Our art studio shows moving sculptures in offices and galleries. We need a small six-axis robot arm that hangs from a suspended ceiling and ends in a skeletal five-finger hand of about human size. It points, waves and makes a fist in slow gestures. Visitors should see how it moves, so the works stay uncovered. We build the arms ourselves in small batches, and must be able to mend one between two shows.

The arm hangs indoors in dry air. A barrier keeps people out of its reach, but a finger may still run into a ceiling panel or a prop, and that must not damage its drive. If the power fails, the arm may sink, but it must come to rest undamaged. The controller and a 6 V, 20 A supply already stand in a cabinet of their own.

| Item | Target or limit |
|---|---|
| Volume | 10 a year |
| Cost, without the cabinet | at most 1,500 euros an arm |
| Mass, with its mount | at most 1.1 kg |
| Reach, shoulder to index fingertip | at least 400 mm |
| Lowest point in any pose | at most 600 mm under the ceiling |
| Sweep about the vertical | at least 140 degrees |
| Load in the palm | 20 g |
| Joint speed | 60 degrees a second |
| Fingertip's return to a taught point | within 25 mm |
| Mean power | 25 W at 6 V |
| Duty | 8 hours a day |
| Blocked digit | no damage over its whole stroke |
| Mount | four tapped M4 pillars on 66 x 36 mm |

**Design reasoning**

## What the joints must hold

The worst case is the arm stretched out level with 20 g in the palm. I estimate 90 g for the upper arm, 150 g for the elbow, 100 g for the wrist and 225 g for the hand. Their centres lie 57, 115, 217 and 307 mm from the shoulder, and the load at 322 mm. That makes 1.2 N m about the shoulder. With the turret's offset, the base bearing sees 1.5 N m of tilt.

Eight hours a day rules out counting on stall torque. I take about half of it as lasting: 0.9 N m for a standard 1.6 N m hobby servo.

## Choices that the weight and the price settle

| Choice | Taken | Rejected |
|---|---|---|
| Elbow drive | servo at the shoulder, crank and push rod | Servo at the elbow: its 56 g raises the shoulder's load to 1.24 N m, all on one servo that lasts at 0.9 |
| Finger drive | five 9 g servos on the palm | Cords from the forearm: 10 mm off the wrist axis, a 60 degree bend shifts a cord 10.5 mm, almost a finger's whole 11.6 mm stroke |
| Actuators | hobby servos, roughly 25 euros | Bus servos with encoders, roughly 150 euros: six take 900 of the 1,500 |
| Hanging load | a 30 x 42 x 7 ball bearing | The base servo's own output: 1.5 N m on bearings about 10 mm apart is 150 N in a plastic case |

## Hanging and turning

A folded pedestal under the ceiling plate holds a fixed hub. The bearing's inner ring is clamped to the hub, its outer ring to the turret. The base servo hangs in the turret and its spline floats 0.5 mm in a horn on the hub, so it turns the arm without carrying it. The axis turns 80 degrees each way.

## Two servos share the arm

Both shoulder servos stand on the turret. The near one drives the near arm plate; the far one turns a 46 mm crank inside the upper arm. A 120 mm rod joins the crank to a 38 mm lever on the elbow. Because the crank's torque also reacts on the turret, it relieves the shoulder servo.

With the elbow at its straightest, the rod's lever is 33 mm at the crank and 21.4 mm at the elbow. A level forearm asks 0.57 N m, so the crank needs 0.57 x 33 / 21.4 = 0.88 N m. Two elbow springs pull 4.3 N each at 8.6 mm and take 0.11 N m off that. At mid-travel, two shoulder springs add 2 x 6.6 N x 16.4 mm = 0.22 N m of lift. They also cut holding current, which the 25 W mean needs.

At stall the rod carries 1.6 / 0.033 = 48 N in compression. Its 7 x 2 mm section buckles at about 220 N.

| Axis | Needs, N m | Lasts, N m |
|---|---|---|
| Base, to 60 deg/s in 0.25 s | 0.04 kg m² x 4.2 rad/s² = 0.17 | 0.9 |
| Shoulder, elbow folded, no springs | 0.8 | 0.9 |
| Elbow crank, no springs | 0.88 | 0.9 |
| Forearm roll, wrist bent | 0.17 | 0.9 |
| Wrist bend | 0.2 | 0.3 |
| Hand roll, hand 20 mm off centre | 0.05 | 0.3 |
| Digit, blocked | 0.048 | 0.07 |

## A still tube with a turning shaft

The elbow springs need a fixed anchor, so the 20 mm forearm tube stays still and a 7 mm shaft inside it rolls the wrist. The shaft runs in an 8 x 14 mm bearing at the front. The overhanging hand bends it with about 0.33 N m, or 10 MPa. The roll axis lies 17 mm under the elbow axis; there the screw heads on the drive hub clear the 7 mm elbow post by 3.8 mm.

## Fingers that give way

Each servo pushes a rod that turns the first segment. One flat link curls the second segment, another the tip. The rod slides in a swivel between two caged springs. Below 1.6 N it is rigid, and a finger's own weight asks only about 0.5 N. If the finger is blocked, a spring yields over the whole 11.6 mm, with 12.4 mm before it goes solid. It then pushes with about 4.8 N, or 48 N mm at the 10 mm horn.

## Pieces for ten a year

Ten arms don't repay moulds or dies, so nearly every piece is cut from sheet, bar or tube.

| Pieces | Material | Process |
|---|---|---|
| Mount, turret, shelf, arm plates, crank, push rod, elbow bracket, fork, hand adapter | aluminium 5052-H32, 2 mm | laser-cut, folded where needed; bearing seats bored or reamed |
| Yoke, knuckles, thumb bracket, loom stay; lugs, tip links | 5052-H32, 1.5 mm; 1 mm | laser-cut, mostly folded |
| Hubs, roll shaft, plugs, elbow and thumb posts | 6061-T6 | turned, tapped |
| Forearm tube; roll servo frame | 6061-T6 | sawn and drilled; laser-cut and tapped |
| Spring posts | 7075-T6 | turned, tapped |
| Palm 4 mm, digits 3 mm | black acrylic | laser-cut, holes drilled or reamed |
| Palm links, nut plates; finger rods | stainless 304 | laser-cut; threaded wire |
| Swivels | brass C360 | turned, drilled |
| Springs | stainless 304 at the elbow, spring steel elsewhere | coiled |
| Pulse board | FR4 | etched, soldered |

5052 folds at an inside radius of one thickness. Acrylic is black without a finish and has less than half of aluminium's density, which counts most at the far end of the arm. It cracks easily, so nut plates spread the servo and thumb-bracket nuts' load and its M2 screws stop at 0.1 N m.

Servos, horns, bearings, ball links, collars and screws are bought. The small flanged bearings are bonded, since a press fit in thin sheet would pinch them.

## Wires in view

Eleven three-core leads run outside the arm in black spiral wrap. A hanging curl lets the base turn, and a key ring guides them past the elbow. The board above the ceiling fuses the arm at 10 A and the hand at 8 A; at stall they draw 9.2 and 7.1 A.

## Building and mending

The digits are built on the bench and screwed to the palm. Turret, upper arm, elbow, wrist and hand follow in that order, then the mount, board and loom. The base servo drops out downward. Hand roll and digits unplug at six joiners beside the forearm.

## Check against the brief

- **Volume:** met; no piece needs a mould or die of its own, only a few drilling jigs.
- **Cost:** not costed. Hobby servos, flat sheet and acrylic serve it, but the whole parts list must be priced against the 1,500 euros before release.
- **Mass:** not shown. The budget is 870 g; a heavier hand and all fasteners could bring 975 g. The loom's roughly 8 m of three-core lead adds about 70 g in copper alone, which leaves some 50 g for insulation, wrap and error. Add up the loom, and weigh the first arm.
- **Reach:** met, about 446 mm with the elbow at its straightest.
- **Lowest point:** met; 81 mm to the shoulder plus 457 mm to the middle fingertip is 538 mm.
- **Sweep:** met, 160 degrees.
- **Load:** to be tested. By calculation the elbow crank needs 0.77 N m with its springs, but the 0.9 N m that its servo should last at is my assumption.
- **Speed:** met; the loaded crank still turns at about 350 x (1 - 0.88 / 1.6) = 157 degrees a second.
- **Return within 25 mm:** to be tested. The servos' potentiometers are the only sensors, and one degree costs 8.5 mm at the base and up to 9 mm at the elbow crank.
- **Mean power, duty:** to be tested. The finger servos' plastic gears will probably wear first.
- **Blocked digit:** met along its stroke. A knock from the side, or one that drives a straight finger against its stop, can still break the acrylic. That stays open: work out the first segment and its stop screw's hole for the push of a stalled arm servo, and thicken the segment if it fails.
- **Power failure:** to be tested. There are no brakes; the elbow sinks onto a rubber bush, and the shoulder sinks against gears and springs.
- **Mount, open works:** met; four M4 screws on 66 x 36 mm, and no covers.
- **Human size, fist:** met; the palm is 85 mm wide, its heel lies about 200 mm from the middle fingertip, and the fingertips curl to about 200 degrees from the hand's line.
- **Mending between two shows:** to be tested; screwed joints and plugged leads serve it.

One more weak spot: the hand's tilt rests on the small bearings inside the hand-roll servo. Their load has to be checked with the servo's maker; if it is too high, the hand needs a bearing of its own.

design.py (build123d, millimetres) builds the pieces and their assembly, and ends with product, the parts list, where each made piece names the folder of its shop programs. Its other words: bodies: what moves as one, the first standing still; joins: how the copies of a body hold; joints: a tree, each at 0 in the pose drawn; stops: copies that meet at the end of a range; loops: pins that close a linkage; springs: their two ends; cables: drawn only; order: each copy with the way it comes from, and how far; show: about six seconds of the product at work; stands: false if it is held, hung or bolted down; mounted: what a wall, door or bench holds; yearly: how many are made in a year; spec: the ratings, loads, sizes and flows of such a product; drives: what moves each axis; tools: tool points with their payload. Part 1 of 3:

FILE: design.py
"""Ceiling-hung six-axis servo arm with a skeletal five-finger hand."""
import cmath
import math
from collections import defaultdict, namedtuple

from build123d import *


# ---- Pose, in degrees
UPPER_SLOPE = -58
FOREARM_SLOPE = 29
FOREARM_ROLL = -8
WRIST_BEND = 7
HAND_ROLL = 5
FLEX = {"index": 3, "middle": 57, "ring": 40, "little": 51, "thumb": 2}
FLEX_RANGE = (0, 58)  # at 0 a digit lies on its stop, 15 degrees short of its tip link's dead centre
THUMB_RANGE = (0, 45)
ELBOW_RANGE = (-45, 50)  # from 34 degrees short of the push rod's dead centre to just short of the plates

# ---- Sheet and holes
SHEET = 2  # arm brackets; the inside bend radius is one thickness throughout
WRIST_SHEET = 1.5  # yoke, knuckles and thumb bracket
HAND_SHEET = 1  # lugs and links
ACRYLIC = 4  # the palm
SEGMENT = 3  # the digits; extruded acrylic, good to 0.15
CLEAR_M2, CLEAR_M3, CLEAR_M4 = 2.2, 3.4, 4.5

# ---- Servos and their horns, as sold
Servo = namedtuple("Servo", "length width ears ear hole_pitch hole_rows hole up down nose collar collar_h gear spline teeth spline_h screw horn_top horn_d horn_circle play boot")
STANDARD = Servo(40.4, 20, 54.5, 2.5, 49.5, (-5, 5), 4.4, 10, 26.7, 10.1, 13, 1.6, 10, 5.9, 25, 3.8, 3, 16.5, 20, 14, 1, 2)
MICRO = Servo(22.8, 12.2, 32.3, 2.5, 27.8, (0,), 2.1, 6.8, 15.9, 6.1, 11.6, 4, 5.6, 4.8, 21, 3, 2, 15, 16, 12, 0.5, 0)
CORELESS = MICRO._replace(length=23, width=12, down=16.7, collar_h=3.4, spline_h=3.6)  # its output runs in two ball bearings in an aluminium case
SERVOS = {"Arm": STANDARD, "Wrist": CORELESS, "Finger": MICRO}
HORN_GAP = 0.4  # between a horn and the servo's collar
HORN_SET_SCREW_Z = -2.6
EAR_SPACER = 3
WASHER, WASHER_M2, NUT_M2, NUT_M3 = 0.5, 0.3, 1.6, 2.4
LEAD_EXIT = 2.2  # from the case's floor

# ---- Bearings: bore, outside, width, flange, flange thickness, inner ring's outside, inner ring's overhang
Bearing = namedtuple("Bearing", "bore outside width flange flange_t race overhang")
BASE_BEARING = Bearing(30, 42, 7, 0, 0, 34.2, 0)
SHOULDER_BEARING = Bearing(20, 27, 4, 28.5, 0.8, 22.6, 0)
ROLL_BEARING = Bearing(8, 14, 4, 15.6, 0.8, 9.4, 0)
PIVOT_BEARING = Bearing(3, 8, 3, 9.2, 0.6, 4.8, 0.6)  # the overhangs are shim washers, drawn in one with the inner ring
BOND_GAP = 0.04  # a press in thin sheet would pinch these small bearings, so they are bonded with retaining compound
SHOULDER_SEAT, ROLL_SEAT, PIVOT_SEAT = (round(b.outside + BOND_GAP, 2) for b in (SHOULDER_BEARING, ROLL_BEARING, PIVOT_BEARING))

# ---- Base; heights from the ceiling
CEILING = 251.6
PLATE_D = 86
PLATE_OPENING = 40
CEILING_SCREWS = [(x, y) for x in (-33, 33) for y in (-18, 18)]
PEDESTAL_L, PEDESTAL_W, PEDESTAL_SPAN, PEDESTAL_Z = 42, 34, 62, -19
PEDESTAL_SCREWS = [(x, y) for x in (-15, 15) for y in (-25, 25)]
HUB_SCREWS = [(x, y) for x in (-9.5, 9.5) for y in (-6.5, 6.5)]
HUB_SPACER = 5
HUB_FLANGE_D, HUB_FLANGE_T, HUB_PILOT, HUB_BORE, HUB_SHORT = 33.5, 3.2, 1.5, 6.2, 0.2
SPLINE_FLOAT = 0.5  # the base servo's spline slides in its horn: it takes no weight, and the servo drops out downward
HUB_COUNTERBORE, HUB_GRIP, HUB_THREAD = 6, 4, 6.5
CLAMP_Z = PEDESTAL_Z - HUB_SPACER - SHEET
CLAMP_BORE, CLAMP_D, CLAMP_LOBE, CLAMP_R = 36, 46, 3.5, 23.2
CLAMP_SCREWS = [(CLAMP_R * math.cos(math.radians(a)), CLAMP_R * math.sin(math.radians(a))) for a in (60, 180, 300)]
SEAT_Z = CLAMP_Z - BASE_BEARING.width
BASE_SEAT, SEAT_DEPTH = BASE_BEARING.outside + 0.02, 0.8  # a bored recess in the turret centres the outer ring
TURRET_Z = SEAT_Z + SEAT_DEPTH
BOARD_L, BOARD_W, BOARD_R, BOARD_T, BOARD_STANDOFF = 54, 60, 3, 1.6, 8
HEADER_X, HEADER_PITCH, HEADER_BODY, HEADER_PIN, HEADER_HOLE = -20, 2.54, 2.5, 0.64, 1
VOLTS, STALL_AMPS = 6, [2.3] * 4 + [1.8] * 2 + [0.7] * 5  # by channel
CHANNELS = len(STALL_AMPS)
PLUG_L, PLUG_GRIP = 14, 6

# ---- Turret
TURRET_HALF = 33  # over the cheeks
TURRET_REAR, TURRET_FRONT, TURRET_NOSE, NOSE_HALF, TURRET_SKIRT = -36, 35, 42.5, 19, -58
TURRET_BORE = 37
SHOULDER = (40, -81)
CHEEK_R, CHEEK_KNEE = 23, -11
SERVO_TILT = -48
CHEEK_WINDOW = (-20.5, -49, 24, 12)  # centre, length, width
CHEEK_SLOT = (-21, -18, 19, 3.5)  # the same, along and across the servo
SHELF_POSTS = [(x, y) for x in (-22, 34) for y in (-14, 14)]  # down from the turret's top
SHELF_DROP = 10
SHELF_X, SHELF_HALF, SHELF_TAIL, TAIL_W = (-27, 38.4), 19, -70, 8
SHELF_RELIEF = (-4, 28)  # crank and push rod swing up through the shelf's far side
HOOK_HOLE, HOOK_WEB = 2.5, 2

# ---- Upper arm, crank and push rod
UPPER_ARM = 120
UPPER_R = (17, 10)
UPPER_HALF = 20  # between the plates
UPPER_SLOT = (36, 20.5, 4.5)
UPPER_HOLES = ((63, 14.5), (83.5, 7.5))
POSTS = [(24, 11), (101, 0), (UPPER_ARM, 0)]
POST_D, ELBOW_POST_THREAD, SPRING_POST_THREAD = 7, 10, 7
NECK_D, NECK_W, NECK_Y = 3, 6, 5.5
CRANK, CRANK_R, CRANK_HOLE = 46, (11, 4.5), 38
PUSH_ROD, ROD_EYE, ROD_W = 120, 6.5, 7
LEVER = (-38, 1.5)
LEVER_SPACER = 6
BUFFER_D, BUFFER_W = 12, 5  # on the lever's spacer; without power the forearm sinks until it meets the far plate

# ---- Elbow; along and across the forearm, from the elbow axis
ELBOW_HALF = UPPER_HALF + SHEET + 1 + SHEET
ELBOW_LUG = 9
ELBOW_WALL, WALL_Z = 16, (-29, -2)
ELBOW_HORN, ELBOW_REAR = (-23.5, 3.5, 2.5), [(-31, -7, 2), (-30.5, -20, 2)]
ELBOW_HOLE = (-23.3, 2.1, 2)  # in the near cheek: centre, diameter
ROLL_AXIS = -17
RING_TAB = (-4, 7, 11.5)  # from, to, reach
RING_D, RING_WIRE, RING_HOLE, RING_OUT = 31, 1.2, 3.4, 7.5
FRAME_X, FRAME_T, FRAME_HALF, FRAME_Z, FRAME_WINGS = -27.5, 5, 15.3, (-56, 1.5), (-23, -4)
FRAME_SCREWS, FRAME_THREAD = (-8, -19), 7.5
ROLL_HUB_L, ROLL_HUB_SCREW_Z, ROLL_HUB_SCREW_L = 10, 6, 6

# ---- Forearm and wrist. The tube stands fast on the elbow and anchors its springs; a shaft inside it rolls the wrist.
FOREARM = 122
TUBE_D, TUBE_WALL, TUBE_X, FORK_X = 20, 1, (21, 90.2), 91
TUBE_BOLTS, BOLT_RISE, BOLT_HOLE, HOOK_ROOM = (33, 81), 15, 3.1, 5  # a bolt on each side, raised toward the springs
PLUG_D, REAR_PLUG_L, REAR_PLUG_BORE, PLUG_NECK, PLUG_COLLAR = 17.8, 17, 8.5, 13, 2
PLUG_NOSE, NOSE_PITCH, NOSE_L, NOSE_FLAT, NOSE_PLAY = 12, 1, 7, 5.5, 0.1  # M12 x 1, with a flat that clocks it in the elbow's wall
PANEL_NUT_FLATS, PANEL_NUT_T = 17, 4
FRONT_PLUG_X, FRONT_PLUG_L, FRONT_PLUG_BORE, ROLL_SEAT_DEPTH = 72.5, 13, 10, 3.5
SHAFT_D, SHAFT_REAR, SHAFT_FLAT, SHAFT_FLAT_L = 7, -11.5, 2.7, 5
SHAFT_FLANGE_D, SHAFT_FLANGE_T, SHAFT_PILOT_D, SHAFT_PILOT_L = 17.2, 4.5, 5, 1.5
FORK_SCREWS = (-6.25, 6.25)
FORK_HALF, FORK_NOSE, FORK_CORNER, FORK_HOLE = 12.5, 13, 8, (101, -8, 4)
FORK_TIE = (116, 9.4, 3.2)
YOKE_HALF, YOKE_FACE, YOKE_Z, YOKE_R, YOKE_HEEL = 12.5, 12, (-24, 13), 9, 5
FORK_NEAR = -YOKE_HALF - CORELESS.horn_top + CORELESS.ear
FORK_FAR = YOKE_HALF + 1 + SHEET
FLANGE = YOKE_FACE - WRIST_SHEET - CORELESS.ear + CORELESS.horn_top
ADAPTER_R, ADAPTER_Y, ADAPTER_END = 10, (-0.5, 12), 45
ADAPTER_SCREWS = [(30.5, 5.5), (41, 5.5)]

# ---- Hand; along the hand, across it and toward the palm's side, from the wrist axis
PALM_Z, PALM_REAR, PALM_HALF, PALM_HEEL = 10.5, 24, 42.4, 20
FINGER_PITCH = 20
KNUCKLES = {name: (x, -37 + k * FINGER_PITCH) for k, (name, x) in enumerate((("index", 97.5), ("middle", 109), ("ring", 109), ("little", 106)))}
PRONG, FINGER_SLOT, SLOT_PLAY = 15, -3, 0.8
THUMB_ROOT, THUMB_RISE = (31, -47, 25.5), 19
THUMB_SCREWS = [(48, -45), (48, -52)]
THUMB_WING = (36, 53, -57)
LEAD_NOTCH = (4.4, 1.3)  # width and depth, at one end of each servo's window
NUT_PLATE = (10, 4.4)  # spreads a nut's load on the acrylic
STAY_X, STAY_Y, STAY_TOP, STAY_W, STAY_SLOT = 37, 20, 39, 8, (3, 1.6)
# One digit, from its knuckle pivot; places in its plane are complex numbers.
PROXIMAL, MIDDLE, DISTAL = 41.5, 37.5, 33
BALL_PIN, THUMB_BALL_PIN = -4 - 11.3j, 9.5 + 6.5j
LUG_PIN, TAIL_PIN, CURL_PIN, TIP_PIN, STOP_PIN = 21 + 20.5j, -17 - 4j, 47.5 + 6j, -7.3 - 1.8j, 25 + 3j
PALM_LINK, TIP_LINK, LINK_W = 23.2, 28.5, 5.5
PIVOT_D, PIVOT_HOLE_M2, PIVOT_PLAY = 3, 2.1, 0.1
PIVOT_HEAD, PIVOT_HEAD_H = 5, 1.6
PIVOT_THREADS = {1.2: 4, 3.2: 4, 9.4: 3}  # by the shoulder's length; the longer thread passes a sheet before its nut
SEGMENT_GAP = 3  # room for the screws' heads
MIDDLE_Y = SEGMENT + SEGMENT_GAP
LINK_Y = MIDDLE_Y + SEGMENT + PIVOT_PLAY
LUG_Y = LINK_Y + HAND_SHEET + PIVOT_PLAY
KNUCKLE_Y = SEGMENT + PIVOT_PLAY
FOOT_END, FOOT_SCREWS = 18.2, [(-3, 15.2), (6, 15.2)]
BALL_D, BALL_OUT, BALL_THREAD, CUP_D, CUP_SHANK, CUP_THREAD = 4.8, 4.5, 4.5, 7.5, 13, 8.5
STOP_HEAD, STOP_ACCESS = 3.8, 4.2  # the head of the ball's screw meets the knuckle's heel, or the thumb's second post
HORN_ARM, ARM_T, ARM_RISE = 10, 3, 2.6
SWIVEL_D, SWIVEL_H, SWIVEL_EYE_Z = 8, 7, 3.5
SWIVEL_EYE, SWIVEL_CUP, SWIVEL_WEB = 3.2, 5.3, 1.9
CLIP_GROOVE, CLIP_D, CLIP_T, PIN_END = 2.3, 6, 0.6, 0.8  # DIN 6799
SLEEVE_D, SLEEVE_L = 3, 2
COLLAR_D, COLLAR_W = 6, 3.5
ROD_REACH, ROD_D, ROD_THREAD, ROD_IN_CUP = 37, 2, 9.5, 7
ROD_X = (CUP_SHANK + NUT_M2 - ROD_REACH, ROD_REACH - CUP_SHANK + ROD_IN_CUP)
SERVO_BACK, SERVO_ASIDE, THUMB_SERVO_Y = 33, 9.3, -12

# ---- Springs: wire, outside, active coils, free length
Spring = namedtuple("Spring", "wire outer coils free")
SHOULDER_SPRING = Spring(0.6, 5, 58, 44)
ELBOW_SPRING = Spring(0.5, 4.2, 104, 60)
# Each rod spring is of music wire. It is caged with a preload, and takes a blocked digit's whole stroke without going solid.
ROD_SPRING = Spring(0.4, 4.8, 11, 23.5)
ROD_SPRING_FITTED = round(-ROD_X[0] - COLLAR_W - WASHER_M2 - SLEEVE_L / 2, 2)

# ---- Loom
STRAND_D, STRAND_OUT, BRANCH_D, LEAD_D = 6, 3.5, 5.5, 1.2  # three strands make the trunk; a lead has three cores
LOOM_HOLE = (-50.5, 2)
TIE_BORES, TIE_W, TIE_T, TIE_HEAD, TIE_TAIL = (8, 14, 22.5), 2.5, 1, 4, 70
PLATE_TIE, PLATE_TIE_HOLE = (-37.5, 2), 7
TURRET_TIE = (-26, -39, -63)
JOINER = (28, 8.4, 3.8)
SINGLE_JOINERS = [((46, -36, -62.5), -30, -30), ((97, -37, -76), 1, 90), ((127, -48, -65), 53, 90), ((149, -43, -56), 59, 0)]  # beside the upper arm: centre, slope, roll
CLUSTER, CLUSTER_PITCH = (54, -21, -10), (4.4, 9)  # the six joiners of hand roll and digits, beside the forearm
# The fingers' leads cross the fingers' planes behind the reach of the tips, and run forward between them.
FINGER_LEADS = [[(52, 7, 44), (52, -8, 44), (53, -19, 42), (60, -24, 37)], [(53, 11, 43), (55, 3, 42), (60, -3, 41), (70, -4, 37)], [(58, 15, 42), (70, 16, 37)], [(52, 18.5, 43), (53, 27, 42), (57, 34, 40), (67, 36, 36)]]


# ======== Geometry helpers
def turn(degrees):
    return cmath.exp(1j * math.radians(degrees))


def angle(z):
    return math.degrees(cmath.phase(z))


def xy(z):
    return z.real, z.imag


def meet(p, r, q, s, side=1):
    """Where a link of length r about p meets one of length s about q, left (1) or right (-1) of p to q."""
    d = abs(q - p)
    along = (r * r - s * s + d * d) / (2 * d)
    return p + (q - p) / d * complex(along, side * math.sqrt(r * r - along * along))


def pitch(degrees):
    return Rot(0, -degrees, 0)


WAYS = {"+z": Rot(0, 0, 0), "-z": Rot(180, 0, 0), "-y": Rot(90, 0, 0), "+y": Rot(-90, 0, 0), "+x": Rot(0, 90, 0), "-x": Rot(0, -90, 0)}


def on(frame, x, y, z, way="+z"):
    """A place in a frame, with its own z pointing the given way."""
    return frame * Pos(x, y, z) * WAYS[way]


def spot(frame, x=0, y=0, z=0):
    return [round(v, 4) for v in (frame * Pos(x, y, z)).position]


def heading(frame, x=0, y=0, z=1):
    return [round(v, 6) for v in (frame * Pos(x, y, z)).position - frame.position]


def side(y):
    """The side view's plane at y; it extrudes toward -y."""
    return Plane.XZ.offset(-y)


def belt(*wheels):
    """The outline that runs anticlockwise round circles (x, y, r): r < 0 is a hollow, r = 0 a corner."""
    ways = []
    for (x0, y0, r0), (x1, y1, r1) in zip(wheels, wheels[1:] + wheels[:1]):
        ways.append(math.atan2(y1 - y0, x1 - x0) + math.asin((r0 - r1) / math.hypot(x1 - x0, y1 - y0)))
    rim = lambda w, a: (w[0] + w[2] * math.sin(a), w[1] - w[2] * math.cos(a))
    edges = []
    for k, wheel in enumerate(wheels):
        come, go = ways[k - 1], ways[k]
        if wheel[2]:
            sweep = math.copysign(((go - come) * math.copysign(1, wheel[2])) % math.tau, wheel[2])
            edges.append(Edge.make_three_point_arc(rim(wheel, come), rim(wheel, come + sweep / 2), rim(wheel, go)))
        edges.append(Edge.make_line(rim(wheel, go), rim(wheels[(k + 1) % len(wheels)], go)))
    return Face(Wire(edges))


def rounded(*corners):
    """The anticlockwise polygon through (x, y, r), each corner rounded by its r."""
    wheels = []
    for k, (x, y, r) in enumerate(corners):
        here = complex(x, y)
        come, go = here - complex(*corners[k - 1][:2]), complex(*corners[(k + 1) % len(corners)][:2]) - here
        swing = cmath.phase(go / come)
        r = math.copysign(r, swing)
        wheels.append((*xy(here + come / abs(come) * complex(-r * math.tan(swing / 2), r)), r))
    return belt(*wheels)


def folded(t, *path):
    """The section of sheet t thick, lying left of a square-cornered path, with bends of inside radius t."""
    points = [complex(*p) for p in path]
    left = [(b - a) / abs(b - a) * 1j for a, b in zip(points, points[1:])]
    right_side, left_side = [], []
    for k, p in enumerate(points):
        if 0 < k < len(left):
            to_left = cmath.phase(left[k] / left[k - 1]) > 0
            right_side.append((*xy(p), 2 * t if to_left else t))
            left_side.append((*xy(p + t * (left[k - 1] + left[k])), t if to_left else 2 * t))
        else:
            right_side.append((*xy(p), 0))
            left_side.append((*xy(p + t * left[min(k, len(left) - 1)]), 0))
    corners = right_side + left_side[::-1]
    edges, ends = [], []
    for k, (x, y, r) in enumerate(corners):
        here = complex(x, y)
        back, ahead = (complex(*corners[j % len(corners)][:2]) - here for j in (k - 1, k + 1))
        back, ahead = back / abs(back) * r, ahead / abs(ahead) * r
        ends.append((here + back, here + ahead))
        if r:
            edges.append(Edge.make_three_point_arc(xy(here + back), xy(here + (back + ahead) * (1 - math.sqrt(0.5))), xy(here + ahead)))
    edges += [Edge.make_line(xy(a[1]), xy(b[0])) for a, b in zip(ends, ends[1:] + ends[:1]) if abs(a[1] - b[0]) > 1e-6]
    return Face(Wire(edges))


def holes(d, *centres):
    return [Pos(*c) * Face(Wire.make_circle(d / 2)) for c in centres]


def profile(*points):
    """Half the section of a round piece, as (radius, z)."""
    return Face(Wire.make_polygon([(r, 0, z) for r, z in points]))


def ear_holes(s):
    middle = s.nose - s.length / 2
    return [(middle + k * s.hole_pitch / 2, y) for k in (-1, 1) for y in s.hole_rows]


def horn_holes(s, count=4, first=90):
    return [xy(s.horn_circle / 2 * turn(first + k * 360 / count)) for k in range(count)]


def servo_cutout(s, at, tapped=False):
    """The window and the ear holes of a servo whose output stands at that place, its lead toward +x."""
    window = Pos(s.nose - s.length / 2, 0) * Face.make_rect(s.length + s.play, s.width + s.play)
    return [at * f for f in (window, *holes(s.screw if tapped else CLEAR_M3 if s is STANDARD else CLEAR_M2, *ear_holes(s)))]


def horn_cutout(s, count=4):
    """Room for the horn's centre screw, and the holes on its circle."""
    return [*holes(HUB_BORE if s is STANDARD else 4.5, (0, 0)), *holes(CLEAR_M3 if s is STANDARD else CLEAR_M2, *horn_holes(s, count))]


def spline_section(s, play=0):
    return Face(Wire.make_polygon([xy((s.spline / 2 + play - 0.3 * (k % 2)) * turn(k * 180 / s.teeth)) for k in range(2 * s.teeth)]))


def tube_bolts(x, frame=Pos()):
    """The near and the far place on the forearm tube's skin at x, each with its z pointing out."""
    return [frame * Pos(x, 0, 0) * Rot(k * (90 - BOLT_RISE), 0, 0) * Pos(0, 0, TUBE_D / 2) for k in (1, -1)]


def behind(pin, out, back):
    """A place beside a straight digit's ball pin: out along its radius, and back along the way that it would go on."""
    return pin * (1 + complex(out, -back) / abs(pin))


def four_bar(bend):
    lever_end = UPPER_ARM * turn(UPPER_SLOPE) + complex(*LEVER) * turn(FOREARM_SLOPE + bend)
    return meet(0, CRANK, lever_end, PUSH_ROD, -1), lever_end


ROOF = Pos(0, 0, CEILING)
AT_SHOULDER = ROOF * Pos(SHOULDER[0], 0, SHOULDER[1])
AT_UPPER = AT_SHOULDER * pitch(UPPER_SLOPE)
AT_ELBOW = AT_UPPER * Pos(UPPER_ARM, 0, 0) * pitch(FOREARM_SLOPE - UPPER_SLOPE)
AT_TUBE = AT_ELBOW * Pos(0, 0, ROLL_AXIS)
AT_FOREARM = AT_TUBE * Rot(FOREARM_ROLL, 0, 0)
AT_WRIST = AT_FOREARM * Pos(FOREARM, 0, 0) * pitch(WRIST_BEND)
AT_HAND = AT_WRIST * Rot(HAND_ROLL, 0, 0)
CRANK_END, LEVER_END = four_bar(0)
AT_CRANK = AT_SHOULDER * pitch(angle(CRANK_END))
AT_ROD = AT_SHOULDER * Pos(CRANK_END.real, 0, CRANK_END.imag) * pitch(angle(LEVER_END - CRANK_END))
CRANK_Y = TURRET_HALF + STANDARD.ear - STANDARD.horn_top
ROD_BEARING_Y = CRANK_Y - SHEET - PIVOT_BEARING.overhang - PIVOT_BEARING.width + PIVOT_BEARING.flange_t
ROLL_HORN_X = FRAME_X - STANDARD.ear + STANDARD.horn_top
THUMB_FRAME = Pos(*THUMB_ROOT) * Rot(0, 0, -90) * pitch(THUMB_RISE)
THUMB_STOP = behind(THUMB_BALL_PIN, 0, (STOP_HEAD + POST_D) / 2)
THUMB_SERVO = (THUMB_ROOT[0] - BALL_OUT + SERVO_ASIDE, THUMB_SERVO_Y)
FINGER_SERVOS = {name: (x - SERVO_BACK, y - BALL_OUT + SERVO_ASIDE) for name, (x, y) in KNUCKLES.items()}
# What each pulling spring is hooked round, as (centre, half its thickness): the turret's nose and the first post; the second post and the tube's spring bolts.
SHOULDER_HOOKS = [((spot(ROOF, TURRET_NOSE - HOOK_WEB / 2, k * NECK_Y, TURRET_Z - SHEET / 2), 1.35), (spot(AT_UPPER, POSTS[0][0], k * NECK_Y, POSTS[0][1]), NECK_D / 2)) for k in (-1, 1)]
ELBOW_HOOKS = [((spot(AT_UPPER, POSTS[1][0], k * NECK_Y, POSTS[1][1]), NECK_D / 2), (spot(bolt, 0, 0, NUT_M3 + HOOK_ROOM / 2), 3 / 2)) for k, bolt in zip((-1, 1), tube_bolts(TUBE_BOLTS[1], AT_TUBE))]


def fitted(spring, hooks):
    (a, r), (b, s) = hooks
    return round(math.dist(a, b) + r + s + spring.wire + 0.04, 2)


SHOULDER_SPRING_FITTED = fitted(SHOULDER_SPRING, SHOULDER_HOOKS[0])
ELBOW_SPRING_FITTED = fitted(ELBOW_SPRING, ELBOW_HOOKS[0])


# ======== Base
def make_ceiling_plate():
    with BuildPart() as plate:
        with BuildSketch():
            Circle(PLATE_D / 2)
            Circle(PLATE_OPENING / 2, mode=Mode.SUBTRACT)
            add(holes(CLEAR_M4, *CEILING_SCREWS) + holes(CLEAR_M3, *PEDESTAL_SCREWS) + holes(PLATE_TIE_HOLE, PLATE_TIE), mode=Mode.SUBTRACT)
        extrude(amount=SHEET)
    return plate.part


def make_pedestal():
    wall, span, top = PEDESTAL_W / 2, PEDESTAL_SPAN / 2, -2 * SHEET
    with BuildPart() as pedestal:
        extrude(Plane.YZ * folded(SHEET, (-span, top), (-wall, top), (-wall, PEDESTAL_Z), (wall, PEDESTAL_Z), (wall, top), (span, top)), PEDESTAL_L / 2, both=True)
        with BuildSketch():
            add(holes(CLEAR_M3, *PEDESTAL_SCREWS, *HUB_SCREWS))
        extrude(amount=PEDESTAL_Z, mode=Mode.SUBTRACT)
    return pedestal.part


def hub_profile():
    """From the face under the bearing's inner ring; the recess below centres the horn."""
    seat, flange, bore, pilot = BASE_BEARING.bore / 2 - 0.01, HUB_FLANGE_D / 2, HUB_BORE / 2, STANDARD.horn_d / 2 + 0.05
    top, floor = BASE_BEARING.width - HUB_SHORT, HUB_PILOT - HUB_FLANGE_T
    return [(bore, top), (seat - 0.5, top), (seat, top - 0.5), (seat, 0), (flange, 0), (flange, -HUB_FLANGE_T), (pilot + 0.3, -HUB_FLANGE_T), (pilot, 0.3 - HUB_FLANGE_T), (pilot, floor), (bore, floor)]


def make_base_hub():
    with BuildPart() as hub:
        revolve(profile(*hub_profile()), Axis.Z)
        with Locations(Plane.XY.offset(BASE_BEARING.width - HUB_SHORT)):
            with Locations(*HUB_SCREWS):
                Hole(3 / 2, HUB_THREAD)
            with Locations(*horn_holes(STANDARD)):
                CounterBoreHole(CLEAR_M3 / 2, HUB_COUNTERBORE / 2, BASE_BEARING.width - HUB_SHORT + HUB_FLANGE_T - HUB_PILOT - HUB_GRIP)
    return hub.part


def make_clamp_disc():
    with BuildPart() as disc:
        with BuildSketch():
            Circle(HUB_FLANGE_D / 2)
            add(holes(CLEAR_M3, *HUB_SCREWS), mode=Mode.SUBTRACT)
        extrude(amount=SHEET)
    return disc.part


def make_clamp_ring():
    with BuildPart() as ring:
        with BuildSketch():
            Circle(CLAMP_D / 2)
            add(holes(2 * CLAMP_LOBE, *CLAMP_SCREWS))
            add(holes(CLAMP_BORE, (0, 0)) + holes(CLEAR_M2, *CLAMP_SCREWS), mode=Mode.SUBTRACT)
        extrude(amount=SHEET)
    return ring.part


def header_pins():
    """Ground, supply and pulse of each channel."""
    return [(HEADER_X + row * HEADER_PITCH, ((CHANNELS - 1) / 2 - k) * HEADER_PITCH) for k in range(CHANNELS) for row in (-1, 0, 1)]


def make_pulse_board():
    with BuildPart() as board:
        with BuildSketch():
            RectangleRounded(BOARD_L, BOARD_W, BOARD_R)
            add(holes(3.2, *PEDESTAL_SCREWS) + holes(HEADER_HOLE, *header_pins()), mode=Mode.SUBTRACT)
        extrude(amount=BOARD_T)
    return board.part


# ======== Turret
def folded_turret():
    fold = TURRET_Z - 2 * SHEET
    servo = Location((*SHOULDER, 0), SERVO_TILT)
    with BuildSketch() as cheek:
        add(belt((TURRET_REAR, fold, 0), (TURRET_REAR + 2, TURRET_SKIRT + 2, 2), (CHEEK_KNEE - 2, TURRET_SKIRT - 4, -4), (*SHOULDER, CHEEK_R), (TURRET_FRONT, fold, 0)))
        with Locations(CHEEK_WINDOW[:2]):
            SlotOverall(*CHEEK_WINDOW[2:], mode=Mode.SUBTRACT)
        with Locations(servo * Pos(*CHEEK_SLOT[:2])):
            SlotOverall(*CHEEK_SLOT[2:], mode=Mode.SUBTRACT)
        add(servo_cutout(STANDARD, servo), mode=Mode.SUBTRACT)
    with BuildPart() as turret:
        extrude(Plane.YZ.offset(TURRET_REAR) * folded(SHEET, (TURRET_HALF, fold), (TURRET_HALF, TURRET_Z), (-TURRET_HALF, TURRET_Z), (-TURRET_HALF, fold)), TURRET_FRONT - TURRET_REAR, dir=(1, 0, 0))
        for y in (TURRET_HALF, SHEET - TURRET_HALF):
            extrude(side(y) * cheek.sketch, SHEET, dir=(0, -1, 0))
        with BuildSketch(Plane.XY.offset(TURRET_Z)):  # the nose, in which the shoulder springs are hooked
            add(rounded((TURRET_FRONT, -NOSE_HALF, 0), (TURRET_NOSE, -NOSE_HALF, 4), (TURRET_NOSE, NOSE_HALF, 4), (TURRET_FRONT, NOSE_HALF, 0)))
        extrude(amount=-SHEET)
        with BuildSketch(Plane.XY.offset(TURRET_Z)):
            add(holes(TURRET_BORE, (0, 0)) + holes(CLEAR_M2, *CLAMP_SCREWS) + holes(CLEAR_M3, *SHELF_POSTS) + holes(HOOK_HOLE, *[(TURRET_NOSE - HOOK_WEB - HOOK_HOLE / 2, k * NECK_Y) for k in (-1, 1)]))
        extrude(amount=-SHEET, mode=Mode.SUBTRACT)
    return turret.part


def make_turret():
    with BuildPart() as turret:
        add(folded_turret())
        with Locations((0, 0, TURRET_Z)):
            Hole(BASE_SEAT / 2, SEAT_DEPTH)
    return turret.part


def make_servo_shelf():
    (rear, front), half = SHELF_X, SHELF_HALF
    with BuildPart() as shelf:
        with BuildSketch():
            add(rounded((SHELF_TAIL, -half, 3), (front, -half, 3), (front, half, 3), (rear, half, 3), (rear, TAIL_W - half, 3), (SHELF_TAIL, TAIL_W - half, 3)))
            add(servo_cutout(STANDARD, Rot(0, 0, 180)) + holes(CLEAR_M3, *SHELF_POSTS), mode=Mode.SUBTRACT)
            with Locations((SHELF_RELIEF[0], 0)):
                Rectangle(SHELF_RELIEF[1] - SHELF_RELIEF[0], half, align=Align.MIN, mode=Mode.SUBTRACT)
        extrude(amount=SHEET)
    return shelf.part


# ======== Upper arm
def upper_plate_sketch():
    with BuildSketch() as plate:
        add(belt((0, 0, UPPER_R[0]), (UPPER_ARM, 0, UPPER_R[1])))
        with Locations((UPPER_SLOT[0], 0)):
            RectangleRounded(*UPPER_SLOT[1:], 0.5, mode=Mode.SUBTRACT)
        for x, d in UPPER_HOLES:
            add(holes(d, (x, 0)), mode=Mode.SUBTRACT)
        add(holes(CLEAR_M3, *POSTS), mode=Mode.SUBTRACT)
    return plate.sketch


def make_near_arm_plate():
    with BuildPart() as plate:
        extrude(upper_plate_sketch(), SHEET)
        extrude(horn_cutout(STANDARD), SHEET, mode=Mode.SUBTRACT)
    return plate.part


def make_far_arm_plate():
    with BuildPart() as plate:
        extrude(upper_plate_sketch(), SHEET)
        extrude(holes(SHOULDER_SEAT, (0, 0)), SHEET, mode=Mode.SUBTRACT)
    return plate.part


def arm_post(thread, *necks):
    with BuildPart() as post:
        Cylinder(POST_D / 2, 2 * UPPER_HALF)
        chamfer(post.edges().filter_by(GeomType.CIRCLE), 0.3)
        for z in necks:  # for the springs' hooks
            low, high = z - NECK_W / 2, z + NECK_W / 2
            revolve(profile((NECK_D / 2, low), (POST_D, low), (POST_D, high), (NECK_D / 2, high)), Axis.Z, mode=Mode.SUBTRACT)
        with Locations(on(Pos(), 0, 0, UPPER_HALF), on(Pos(), 0, 0, -UPPER_HALF, "-z")):
            Hole(3 / 2, thread)
    return post.part


def make_spring_post():
    return arm_post(SPRING_POST_THREAD, -NECK_Y, NECK_Y)


def make_elbow_post():
    return arm_post(ELBOW_POST_THREAD)


def make_crank():
    hub, end = CRANK_R
    with BuildPart() as crank:
        with BuildSketch():
            add(belt((0, 0, hub), (17, -end - 12, -12), (CRANK, 0, end), (17, end + 12, -12)))
            add(horn_cutout(STANDARD) + holes(CLEAR_M3, (CRANK, 0), (CRANK_HOLE, 0)), mode=Mode.SUBTRACT)
        extrude(amount=SHEET)
    return crank.part


def make_push_rod():
    blend, run = 10, 12
    waist = ROD_W / 2 + blend
    with BuildPart() as rod:
        with BuildSketch():
            add(belt((0, 0, ROD_EYE), (run, -waist, -blend), (PUSH_ROD - run, -waist, -blend), (PUSH_ROD, 0, ROD_EYE), (PUSH_ROD - run, waist, -blend), (run, waist, -blend)))
            add(holes(PIVOT_SEAT, (0, 0), (PUSH_ROD, 0)), mode=Mode.SUBTRACT)
        extrude(amount=SHEET)
    return rod.part


# ======== Elbow and forearm
def make_elbow_bracket():
    fold, (low, high) = ELBOW_WALL - 2 * SHEET, WALL_Z
    tab_from, tab_to, reach = RING_TAB
    front = [(fold, low, 0), (fold, high, 0), (0, 0, ELBOW_LUG), (-11.5, -1, -2.5), ELBOW_HORN]
    relief = [(tab_from - SHEET, low + SHEET, 0), (tab_from - SHEET, low + 2 * SHEET, 0), (tab_from, low + 2 * SHEET, 0), (tab_from, low + SHEET, 0),
              (tab_to, low + SHEET, 0), (tab_to, low + 2 * SHEET, 0), (tab_to + SHEET, low + 2 * SHEET, 0), (tab_to + SHEET, low, 0)]
    near = belt(*front, *ELBOW_REAR, *relief)
    far = belt(*front[:3], (-20, 8, -10), (*LEVER, CRANK_R[1]), ELBOW_REAR[1], (tab_from, low, 0))
    with BuildPart() as bracket:
        extrude(Plane.XY.offset(low) * folded(SHEET, (fold, -ELBOW_HALF), (ELBOW_WALL, -ELBOW_HALF), (ELBOW_WALL, ELBOW_HALF), (fold, ELBOW_HALF)), high - low, dir=(0, 0, 1))
        extrude(side(SHEET - ELBOW_HALF) * near, SHEET, dir=(0, -1, 0))
        extrude(side(ELBOW_HALF) * far, SHEET, dir=(0, -1, 0))
        # the tab that the key ring hangs in
        extrude(Plane.YZ.offset(tab_from) * folded(SHEET, (-ELBOW_HALF - reach, low - SHEET), (SHEET - ELBOW_HALF, low - SHEET), (SHEET - ELBOW_HALF, low + SHEET)), tab_to - tab_from, dir=(1, 0, 0))
        with Locations(((tab_from + tab_to) / 2, -ELBOW_HALF - RING_OUT, low)):
            Hole(RING_HOLE / 2, SHEET)
        with BuildSketch(Plane.XZ):
            add(holes(PIVOT_SEAT, (0, 0)) + holes(CLEAR_M3, *[(FRAME_X + FRAME_T / 2, z) for z in FRAME_SCREWS], LEVER))
        extrude(amount=ELBOW_HALF, both=True, mode=Mode.SUBTRACT)
        extrude(side(SHEET - ELBOW_HALF) * holes(ELBOW_HOLE[2], ELBOW_HOLE[:2])[0], SHEET, dir=(0, -1, 0), mode=Mode.SUBTRACT)
        with BuildSketch(Plane(on(Pos(), ELBOW_WALL, 0, ROLL_AXIS, "+x"))):
            Circle(PLUG_NOSE / 2 + NOSE_PLAY)
            with Locations((NOSE_FLAT + NOSE_PLAY, 0)):
                Rectangle(PLUG_NOSE, PLUG_NOSE, align=(Align.MIN, Align.CENTER), mode=Mode.SUBTRACT)
        extrude(amount=-SHEET, mode=Mode.SUBTRACT)
    return bracket.part


def make_roll_servo_frame():
    """Lies across the elbow bracket; x across the arm, y as the elbow's z."""
    (low, high), (under, over), wide = FRAME_Z, FRAME_WINGS, ELBOW_HALF - SHEET
    right = [(FRAME_HALF, low, 3), (FRAME_HALF, under, 2), (wide, under, 0), (wide, over, 0), (FRAME_HALF, over, 1), (FRAME_HALF, high, 3)]
    with BuildPart() as frame:
        with BuildSketch():
            add(rounded(*right, *[(-x, y, r) for x, y, r in right[::-1]]))
            add(servo_cutout(STANDARD, Location((0, ROLL_AXIS, 0), 90)), mode=Mode.SUBTRACT)
        extrude(amount=FRAME_T)
        with Locations(*[on(Pos(), k * wide, z, FRAME_T / 2, way) for k, way in ((1, "+x"), (-1, "-x")) for z in FRAME_SCREWS]):
            Hole(3 / 2, FRAME_THREAD)
    return frame.part


def make_roll_hub():
    """Stands on the roll servo's horn; the horn screw's head lies in its bore."""
    with BuildPart() as hub:
        add(sleeve(STANDARD.horn_d, SHAFT_D, ROLL_HUB_L))
        chamfer(hub.edges().filter_by(GeomType.CIRCLE).group_by(Axis.Z)[-1], 0.4)
        with Locations(*horn_holes(STANDARD, first=45)):
            Hole(CLEAR_M3 / 2)
        with Locations(on(Pos(), STANDARD.horn_d / 2, 0, ROLL_HUB_SCREW_Z, "+x")):
            Hole(4 / 2, STANDARD.horn_d / 2)
    return hub.part


def roll_shaft_profile():
    """From the face that carries the fork. Only the journal fits the bearing; the rest passes through it freely."""
    r, journal, neck, flange, pilot = SHAFT_D / 2 - 0.005, ROLL_BEARING.bore / 2 - 0.005, ROLL_BEARING.race / 2, SHAFT_FLANGE_D / 2, SHAFT_PILOT_D / 2 - 0.01
    end, shoulder = SHAFT_REAR - FORK_X, FRONT_PLUG_X + ROLL_BEARING.width - ROLL_BEARING.flange_t - FORK_X
    start = shoulder - ROLL_BEARING.width - 0.5
    return [(0, end), (r - 0.4, end), (r, end + 0.4), (r, start - 1), (journal, start), (journal, shoulder), (neck, shoulder), (neck, -SHAFT_FLANGE_T), (flange, -SHAFT_FLANGE_T),
            (flange, 0), (pilot, 0), (pilot, SHAFT_PILOT_L - 0.3), (pilot - 0.3, SHAFT_PILOT_L), (0, SHAFT_PILOT_L)]


def make_roll_shaft():
    with BuildPart() as shaft:
        revolve(profile(*roll_shaft_profile()), Axis.Z)
        with Locations(*[(x, 0, 0) for x in FORK_SCREWS]):
            Hole(3 / 2, SHAFT_FLANGE_T)
        with Locations((SHAFT_FLAT, 0, ROLL_HORN_X + ROLL_HUB_SCREW_Z - FORK_X)):  # for the hub's set screw; its ends keep the shaft from sliding out
            Box(SHAFT_D, SHAFT_D, SHAFT_FLAT_L, align=(Align.MIN, Align.CENTER, Align.CENTER), mode=Mode.SUBTRACT)
    return shaft.part


def rear_plug_profile():
    """From the elbow's wall, which the panel nut clamps against its collar."""
    body, bore, nose, neck, r = TUBE_X[0] - ELBOW_WALL, REAR_PLUG_BORE / 2, PLUG_NOSE / 2, PLUG_NECK / 2, PLUG_D / 2
    end, collar = body + REAR_PLUG_L, TUBE_D / 2
    return [(bore, -NOSE_L), (nose - 0.7, -NOSE_L), (nose, 0.7 - NOSE_L), (nose, 0), (collar, 0), (collar, PLUG_COLLAR), (neck, PLUG_COLLAR), (neck, body), (r, body), (r, end - 0.5), (r - 0.5, end), (bore, end)]


def make_rear_plug():
    with BuildPart() as plug:
        revolve(profile(*rear_plug_profile()), Axis.Z)
        with Locations((NOSE_FLAT, 0, 0)):
            Box(PLUG_NOSE, PLUG_NOSE, NOSE_L, align=(Align.MIN, Align.CENTER, Align.MAX), mode=Mode.SUBTRACT)
        with Locations(*tube_bolts(TUBE_BOLTS[0] - ELBOW_WALL, pitch(90))):
            Hole(3 / 2, TUBE_D / 2)
    return plug.part


def front_plug_profile():
    """From its rear face, on which the roll bearing's flange lies."""
    r, seat, bore = PLUG_D / 2, ROLL_SEAT / 2, FRONT_PLUG_BORE / 2
    return [(bore, ROLL_SEAT_DEPTH), (seat, ROLL_SEAT_DEPTH), (seat, 0.3), (seat + 0.3, 0), (r - 0.5, 0), (r, 0.5), (r, FRONT_PLUG_L), (bore, FRONT_PLUG_L)]


def make_front_plug():
    with BuildPart() as plug:
        revolve(profile(*front_plug_profile()), Axis.Z)
        with Locations(*tube_bolts(TUBE_BOLTS[1] - FRONT_PLUG_X, pitch(90))):
            Hole(3 / 2, TUBE_D / 2)
    return plug.part


def make_forearm_tube():
    with BuildPart() as tube:
        with BuildSketch(Plane.YZ.offset(TUBE_X[0])):
            Circle(TUBE_D / 2)
            Circle(TUBE_D / 2 - TUBE_WALL, mode=Mode.SUBTRACT)
        extrude(amount=TUBE_X[1] - TUBE_X[0])
        with Locations(*[at for x in TUBE_BOLTS for at in tube_bolts(x)]):
            Hole(BOLT_HOLE / 2, TUBE_D / 2)
    return tube.part


# ======== Wrist
def make_wrist_fork():
    web, fold, nose = FORK_X, FORK_X + 2 * SHEET, FOREARM + FORK_NOSE
    with BuildSketch() as near:
        add(rounded((fold, -FORK_HALF, 0), (nose, -FORK_HALF, FORK_CORNER), (nose, FORK_HALF, FORK_CORNER), (fold, FORK_HALF, 0)))
        add(servo_cutout(CORELESS, Pos(FOREARM, 0), tapped=True) + holes(FORK_HOLE[2], FORK_HOLE[:2]) + holes(FORK_TIE[2], FORK_TIE[:2]), mode=Mode.SUBTRACT)
    with BuildSketch() as far:
        add(belt((fold, -FORK_HALF, 0), (FOREARM, 0, YOKE_R), (fold, FORK_HALF, 0)))
        add(holes(PIVOT_SEAT, (FOREARM, 0)), mode=Mode.SUBTRACT)
    with BuildPart() as fork:
        extrude(folded(SHEET, (fold, FORK_FAR), (web, FORK_FAR), (web, FORK_NEAR), (fold, FORK_NEAR)), FORK_HALF, both=True)
        extrude(side(FORK_NEAR + SHEET) * near.sketch, SHEET, dir=(0, -1, 0))
        extrude(side(FORK_FAR) * far.sketch, SHEET, dir=(0, -1, 0))
        with Locations(*[on(Pos(), web + SHEET, 0, z, "+x") for z in FORK_SCREWS]):
            Hole(CLEAR_M3 / 2, SHEET)
        with Locations(on(Pos(), web + SHEET, 0, 0, "+x")):
            Hole(SHAFT_PILOT_D / 2, SHEET)
    return fork.part


def make_wrist_yoke():
    t, (low, high) = WRIST_SHEET, YOKE_Z
    fold = YOKE_FACE - 2 * t
    cheek = belt((fold, low, 0), (fold, high, 0), (0, 0, YOKE_R), (YOKE_HEEL, low + 4, 4))
    with BuildPart() as yoke:
        extrude(Plane.XY.offset(low) * folded(t, (fold, -YOKE_HALF), (YOKE_FACE, -YOKE_HALF), (YOKE_FACE, YOKE_HALF), (fold, YOKE_HALF)), high - low, dir=(0, 0, 1))
        for y, centre in ((t - YOKE_HALF, 4.5), (YOKE_HALF, CLEAR_M3)):
            extrude(side(y) * cheek, t, dir=(0, -1, 0))
            with BuildSketch(side(y)):  # the horn's screws in the near cheek; the pivot and room for the driver in the far one
                add(holes(centre, (0, 0)) + holes(CLEAR_M2 if y < 0 else CLEAR_M3, *horn_holes(CORELESS, 2)))
            extrude(amount=t, mode=Mode.SUBTRACT)
        with BuildSketch(Plane.YZ.offset(YOKE_FACE)):
            add(servo_cutout(CORELESS, Rot(0, 0, 90)))
        extrude(amount=-t, mode=Mode.SUBTRACT)
    return yoke.part


def make_hand_adapter():
    t, (near, far) = SHEET, ADAPTER_Y
    fold = PALM_Z - 2 * t
    with BuildSketch() as web:
        add(belt((near, fold, 0), (-2.5, -1.5, ADAPTER_R - 2), (2.5, -1.5, ADAPTER_R - 1.5), (far, fold, 0)))
        add([Rot(0, 0, 90) * f for f in horn_cutout(CORELESS, 2)], mode=Mode.SUBTRACT)
    with BuildPart() as adapter:
        extrude(Plane.YZ.offset(FLANGE) * web.sketch, t, dir=(1, 0, 0))
        extrude(side(far) * folded(t, (ADAPTER_END, PALM_Z), (FLANGE, PALM_Z), (FLANGE, fold)), far - near, dir=(0, -1, 0))
        with Locations(*[(x, y, PALM_Z) for x, y in ADAPTER_SCREWS]):
            Hole(CLEAR_M2 / 2, t)
    return adapter.part


# ======== Hand
def palm_window():
    """For a digit's servo. The ear holes are slots that open into it, so no thin web is left; the notch lets the lead through."""
    with BuildSketch() as window:
        with Locations((MICRO.nose - MICRO.length / 2, 0)):
            RectangleRounded(MICRO.length + MICRO.play, MICRO.width + MICRO.play, 1)
            SlotCenterToCenter(MICRO.hole_pitch, CLEAR_M2)
        with Locations((MICRO.nose + MICRO.play / 2, 0)):
            RectangleRounded(2 * LEAD_NOTCH[1], LEAD_NOTCH[0], 0.6)
    return window.sketch


def make_palm():
    wing_from, wing_to, wing_y = THUMB_WING
    front = []
    for x, y in KNUCKLES.values():  # a slot for each finger to curl through, and a prong for its knuckle
        front += [(x + FINGER_SLOT, y + SEGMENT + SLOT_PLAY, 1), (x + PRONG, y + SEGMENT + SLOT_PLAY, 1), (x + PRONG, y + FINGER_PITCH - SLOT_PLAY, 1)]
        if y + FINGER_PITCH < PALM_HALF:
            front += [(min(a for a, b in KNUCKLES.values() if b == y + FINGER_PITCH) + FINGER_SLOT, y + FINGER_PITCH - SLOT_PLAY, 1)]
    first = KNUCKLES["index"][0] + FINGER_SLOT
    with BuildPart() as palm:
        with BuildSketch(Plane.XY.offset(PALM_Z)):
            add(rounded((PALM_REAR, -PALM_HALF + 4, 4), (wing_from, wing_y, 4), (wing_to, wing_y, 4), (wing_to + 8, -PALM_HALF, 6), (first, -PALM_HALF, 2), *front,
                        (PALM_REAR + 2 * PALM_HEEL, PALM_HALF, 15), (PALM_REAR, PALM_HEEL - 4, 8)))
            with Locations(*FINGER_SERVOS.values(), Location((*THUMB_SERVO, 0), 90)):
                add(palm_window(), mode=Mode.SUBTRACT)
            add(holes(CLEAR_M2, *ADAPTER_SCREWS, *THUMB_SCREWS, *[(x + a, y + b) for x, y in KNUCKLES.values() for a, b in FOOT_SCREWS]), mode=Mode.SUBTRACT)
        extrude(amount=ACRYLIC)
    return palm.part


def make_nut_plate():
    with BuildPart() as plate:
        with BuildSketch():
            RectangleRounded(*NUT_PLATE[::-1], 1)
            Circle(CLEAR_M2 / 2, mode=Mode.SUBTRACT)
        extrude(amount=HAND_SHEET)
    return plate.part


def make_loom_stay():
    """Its foot spreads the load of the adapter's screws on the palm; the fingers' leads are tied to its leg."""
    t, top, (rear, front) = WRIST_SHEET, PALM_Z + ACRYLIC, (STAY_X - STAY_W / 2, STAY_X + STAY_W / 2)
    fold, heel = top + 2 * t, STAY_Y - 2 * t
    with BuildSketch() as leg:
        add(rounded((rear, fold, 0), (front, fold, 0), (front, STAY_TOP, 2), (rear, STAY_TOP, 2)))
        with Locations((STAY_X, STAY_TOP - t - STAY_SLOT[1] / 2)):
            RectangleRounded(*STAY_SLOT, 0.2, mode=Mode.SUBTRACT)
    with BuildPart() as stay:
        with BuildSketch(Plane.XY.offset(top)):
            add(belt(*[(x, y, 3.5) for x, y in ADAPTER_SCREWS], (front, heel, 0), (rear, heel, 0)))
            add(holes(CLEAR_M2, *ADAPTER_SCREWS), mode=Mode.SUBTRACT)
        extrude(amount=t)
        extrude(Plane.YZ.offset(rear) * folded(t, (heel, top), (STAY_Y, top), (STAY_Y, fold)), STAY_W, dir=(1, 0, 0))
        extrude(side(STAY_Y) * leg.sketch, t, dir=(0, -1, 0))
    return stay.part


def make_knuckle():
    """Under the palm; carries the finger's first pivot, and its heel is the finger's stop."""
    t, rear, front = WRIST_SHEET, -9, 14
    fold = PALM_Z - 2 * t
    with BuildSketch() as leg:
        heel = [(*xy(behind(BALL_PIN, out, STOP_HEAD / 2 + r)), r) for out, r in ((2, 1.3), (-4.2, -1.5))]
        add(belt((rear, fold, 0), *heel, (1, 0, 5), (front, fold, 0)))
        Circle(PIVOT_HOLE_M2 / 2, mode=Mode.SUBTRACT)
    with BuildPart() as knuckle:
        extrude(side(KNUCKLE_Y + t) * leg.sketch, t, dir=(0, -1, 0))
        extrude(Plane.YZ.offset(rear) * folded(t, (FOOT_END, PALM_Z), (KNUCKLE_Y, PALM_Z), (KNUCKLE_Y, fold)), front - rear, dir=(1, 0, 0))
        with Locations(*[(x, y, PALM_Z) for x, y in FOOT_SCREWS]):
            Hole(CLEAR_M2 / 2, t)
    return knuckle.part


def make_finger_lug():
    """On the palm; carries the link that curls the middle segment."""
    t, top, rear, front = HAND_SHEET, PALM_Z + ACRYLIC, -6.5, PRONG
    fold = top + 2 * t
    with BuildSketch() as leg:
        add(belt((rear, fold, 0), (front, fold, 0), (*xy(LUG_PIN), 3.8), (13, 25, 2.2), (3, 21, -1), (rear + 1, 19, 1)))
        add(holes(PIVOT_HOLE_M2, xy(LUG_PIN)), mode=Mode.SUBTRACT)
    with BuildPart() as lug:
        extrude(side(LUG_Y + t) * leg.sketch, t, dir=(0, -1, 0))
        extrude(Plane.YZ.offset(rear) * folded(t, (LUG_Y, fold), (LUG_Y, top), (FOOT_END, top)), front - rear, dir=(1, 0, 0))
        with Locations(*[(x, y, top + t) for x, y in FOOT_SCREWS]):
            Hole(CLEAR_M2 / 2, t)
    return lug.part


def make_thumb_bracket():
    """Stands on the palm's wing; carries the thumb's first pivot, its link and its stop."""
    t, top, x = WRIST_SHEET, PALM_Z + ACRYLIC, THUMB_ROOT[0] + LUG_Y
    fold, near, far = top + 2 * t, THUMB_WING[2] + 1, -PALM_HALF + 1
    root, lug, stop, ball = (spot(THUMB_FRAME, p.real, 0, p.imag)[1:] for p in (0j, LUG_PIN, THUMB_STOP, THUMB_BALL_PIN * turn(FLEX["thumb"])))
    with BuildSketch() as leg:
        add(belt((near, fold, 0), (far, fold, 0), (*root, 5.5), (*lug, 4), (*stop, 4)))
        add(holes(CLEAR_M2, root, stop) + holes(PIVOT_HOLE_M2, lug) + holes(STOP_ACCESS, ball), mode=Mode.SUBTRACT)
    with BuildPart() as bracket:
        extrude(Plane.YZ.offset(x) * leg.sketch, t, dir=(1, 0, 0))
        extrude(side(far) * folded(t, (x, fold), (x, top), (THUMB_WING[1] - 1, top)), far - near, dir=(0, -1, 0))
        with Locations(*[(a, b, top + t) for a, b in THUMB_SCREWS]):
            Hole(CLEAR_M2 / 2, t)
    return bracket.part


def make_thumb_post():
    with BuildPart() as post:
        Cylinder(POST_D / 2, LUG_Y - KNUCKLE_Y, align=(Align.CENTER, Align.CENTER, Align.MIN))
        chamfer(post.edges().filter_by(GeomType.CIRCLE), 0.3)
        Hole(2 / 2)
    return post.part

def first_segment_sketch(ball, *root):
    with BuildSketch() as segment:
        add(belt((PROXIMAL, -2, 8.8), (*xy(CURL_PIN), 3.8), (PROXIMAL, 0, 7.5), (31.5, 4.6, -2.4), *root))
        add(holes(PIVOT_D, (0, 0), (PROXIMAL, 0), xy(CURL_PIN)) + holes(PIVOT_HOLE_M2, xy(ball)), mode=Mode.SUBTRACT)
        with Locations(Location((19.5, -3, 0), -3)):
            RectangleRounded(10.5, 3, 0.4, mode=Mode.SUBTRACT)
    return segment.sketch


def make_first_segment():
    with BuildPart() as segment:
        extrude(first_segment_sketch(BALL_PIN, (-1, -1.5, 8), (-2.5, -11.8, 6.2), (11, -21.3, -8)), SEGMENT)
    return segment.part


def make_thumb_segment():
    with BuildPart() as segment:
        extrude(first_segment_sketch(THUMB_BALL_PIN, (18, 8.5, -4), (*xy(THUMB_BALL_PIN), 4), (0, -0.5, 7.5)), SEGMENT)
    return segment.part


def make_middle_segment():
    with BuildPart() as segment:
        with BuildSketch():
            add(belt((*xy(TAIL_PIN), 4.2), (0, -1.5, 9), (MIDDLE, -0.5, 6.8), (30.2, 6.4, -1), (*xy(STOP_PIN), 4.2), (18.5, 7.5, -3), (10, 8.5, -4), (0, 0, 7)))
            add(rounded((9, -6, 1), (29, -4.4, 0.8), (29, -1.6, 0.8), (9, -0.4, 1)), mode=Mode.SUBTRACT)
            add(holes(PIVOT_D, (0, 0), (MIDDLE, 0), xy(TAIL_PIN)) + holes(PIVOT_HOLE_M2, xy(STOP_PIN)), mode=Mode.SUBTRACT)
        extrude(amount=SEGMENT)
    return segment.part


def make_tip_segment():
    with BuildPart() as segment:
        with BuildSketch():
            add(belt((*xy(TIP_PIN), 3.6), (-0.5, -1, 8), (7.5, -10.5, -3), (19.5, -3.2, 6), (30, -8.6, -2), (DISTAL, 0, 6), (25, 2.4, -1.8), (18.5, 8, -8), (10.5, 4.2, -2.2), (0.5, 0, 7.4)))
            add(holes(PIVOT_D, (0, 0), xy(TIP_PIN), (DISTAL, 0)), mode=Mode.SUBTRACT)
        extrude(amount=SEGMENT)
    return segment.part


def link_sketch(length, first_hole):
    with BuildSketch() as link:
        add(belt((0, 0, LINK_W / 2), (length, 0, LINK_W / 2)))
        add(holes(first_hole, (0, 0)) + holes(PIVOT_HOLE_M2, (length, 0)), mode=Mode.SUBTRACT)
    return link.sketch


def make_palm_link():
    with BuildPart() as link:
        extrude(link_sketch(PALM_LINK, PIVOT_D), HAND_SHEET)
    return link.part


def make_tip_link():
    with BuildPart() as link:
        extrude(link_sketch(TIP_LINK, PIVOT_HOLE_M2), HAND_SHEET)
    return link.part


def swivel_profile():
    """From its shoulder; the pin below runs in the horn and is grooved for a clip."""
    r, pin, groove = SWIVEL_D / 2, PIVOT_D / 2 - 0.015, CLIP_GROOVE / 2
    top = -ARM_T - PIVOT_PLAY / 2
    low = top - CLIP_T - 0.05
    end = low - PIN_END
    return [(0, end), (pin - 0.3, end), (pin, end + 0.3), (pin, low), (groove, low), (groove, top), (pin, top), (pin, 0), (r - 0.3, 0), (r, 0.3), (r, SWIVEL_H - 0.3), (r - 0.3, SWIVEL_H), (0, SWIVEL_H)]


def make_swivel():
    with BuildPart() as swivel:
        revolve(profile(*swivel_profile()), Axis.Z)
        with Locations(on(Pos(), 0, 0, SWIVEL_EYE_Z, "+x")):  # the rod's sleeve passes through, and the washers don't
            Hole(SWIVEL_EYE / 2)
        with Locations(*[on(Pos(), k * SWIVEL_D / 2, 0, SWIVEL_EYE_Z, way) for k, way in ((1, "+x"), (-1, "-x"))]):
            Hole(SWIVEL_CUP / 2, (SWIVEL_D - SWIVEL_WEB) / 2)
    return swivel.part


def make_finger_rod():
    with BuildPart() as rod:
        extrude(Plane.YZ.offset(ROD_X[0]) * holes(ROD_D, (0, 0))[0], ROD_X[1] - ROD_X[0], dir=(1, 0, 0))
    return rod.part


def sleeve(outside, bore, length):
    with BuildPart() as part:
        with BuildSketch():
            Circle(outside / 2)
            Circle(bore / 2, mode=Mode.SUBTRACT)
        extrude(amount=length)
    return part.part


def pulling_spring(spring, length):
    r = (spring.outer - spring.wire) / 2
    with BuildPart() as part:
        with Locations((0, 0, 2 * r)):
            add(sleeve(spring.outer, spring.outer - 2 * spring.wire, length - 4 * r))
        with Locations(on(Pos(), 0, 0, r, "+y"), on(Pos(), 0, 0, length - r, "+y")):
            Torus(r, spring.wire / 2)
        with Locations((0, 0, 2 * r + spring.wire / 2), (0, 0, length - 2 * r - spring.wire / 2)):
            Cylinder(r, spring.wire)
        Box(2 * spring.outer, 2 * spring.outer, length, align=(Align.CENTER, Align.CENTER, Align.MIN), mode=Mode.INTERSECT)
    return part.part


def make_shoulder_spring():
    return pulling_spring(SHOULDER_SPRING, SHOULDER_SPRING_FITTED)


def make_elbow_spring():
    return pulling_spring(ELBOW_SPRING, ELBOW_SPRING_FITTED)


def make_rod_spring():
    return sleeve(ROD_SPRING.outer, ROD_SPRING.outer - 2 * ROD_SPRING.wire, ROD_SPRING_FITTED)


# ======== Bought parts
def make_servo_case(s):
    """The ears' underside lies on z = 0, the output on the z axis; motor, gears, potentiometer and driver are inside."""
    middle, big = s.nose - s.length / 2, s is STANDARD
    with BuildPart() as case:
        with Locations((middle, 0, (s.up - s.down) / 2)):
            Box(s.length, s.width, s.up + s.down)
        fillet(case.edges().filter_by(Axis.Z), s.width * 0.05)
        for z in (-0.15 * s.down, -0.8 * s.down):  # seams between lid, middle and floor
            with BuildSketch(Plane.XY.offset(z)):
                with Locations((middle, 0)):
                    Rectangle(s.length + 1, s.width + 1)
                    RectangleRounded(s.length - 0.5, s.width - 0.5, s.width * 0.04, mode=Mode.SUBTRACT)
            extrude(amount=0.3, mode=Mode.SUBTRACT)
        with BuildSketch():
            with Locations((middle, 0)):
                RectangleRounded(s.ears, s.width, s.width * 0.08)
            add(holes(s.hole, *ear_holes(s)), mode=Mode.SUBTRACT)
        extrude(amount=s.ear)
        with BuildSketch(Plane.XY.offset(s.up)):
            add(holes(s.collar, (0, 0)) + holes(s.gear, (-s.collar / 2 - s.gear * 0.15, 0)))
        extrude(amount=s.collar_h)
        with Locations((0, 0, s.up + s.collar_h)):
            Hole(s.spline / 2 + 0.03, 2)
        head, inset = (3.6, 2.6) if big else (2, 1.5)
        corners = [(middle + j * (s.length / 2 - inset), k * (s.width / 2 - inset)) for j in (-1, 1) for k in (-1, 1)]
        with BuildSketch(Plane.XY.offset(-s.down)):  # the gate mark, and the four case screws in their wells
            add(holes(2 * head / 3, (middle, 0)) + holes(head, *corners))
            add(holes(0.85 * head, *corners), mode=Mode.SUBTRACT)
            with Locations(*corners):
                Rectangle(0.55 * head, 0.13 * head)
                Rectangle(0.13 * head, 0.55 * head)
        extrude(amount=0.8, mode=Mode.SUBTRACT)
        with Locations((s.nose, 0, LEAD_EXIT - s.down)):  # where the lead comes out
            if s.boot:
                Box(2, 7, 4)
                Box(2 * s.boot, 4.8, 3)
            else:
                Box(1, 4, 1.6, mode=Mode.SUBTRACT)
    return case.part


def make_servo_output(s):
    collar = s.up + s.collar_h
    with BuildPart() as output:
        extrude(Plane.XY.offset(collar - 2) * holes(s.spline, (0, 0))[0], 2 + HORN_GAP)
        extrude(Plane.XY.offset(collar + HORN_GAP) * spline_section(s), s.spline_h - HORN_GAP)
        with Locations((0, 0, collar + s.spline_h)):
            Hole(s.screw / 2, s.spline_h + 1.5)
    return output.part


def horn_socket(s):
    """Where the spline begins and ends, from the horn's face."""
    return s.up + s.collar_h + HORN_GAP - s.horn_top, s.up + s.collar_h + s.spline_h - s.horn_top


def make_disc_horn(s):
    low, floor = horn_socket(s)
    with BuildPart() as horn:
        extrude(holes(s.horn_d - BOND_GAP, (0, 0)), low)  # sold to h9
        chamfer(horn.edges().filter_by(GeomType.CIRCLE), 0.3)
        extrude(Plane.XY.offset(low) * spline_section(s, 0.01), floor - low, mode=Mode.SUBTRACT)
        Hole(s.screw / 2 + 0.15)
        with Locations(*horn_holes(s)):
            Hole(s.screw / 2)
        if s is STANDARD:
            with Locations(Rot(0, 0, 45) * on(Pos(), s.horn_d / 2, 0, HORN_SET_SCREW_Z, "+x")):
                Hole(2 / 2, s.horn_d / 2 - 2)
    return horn.part
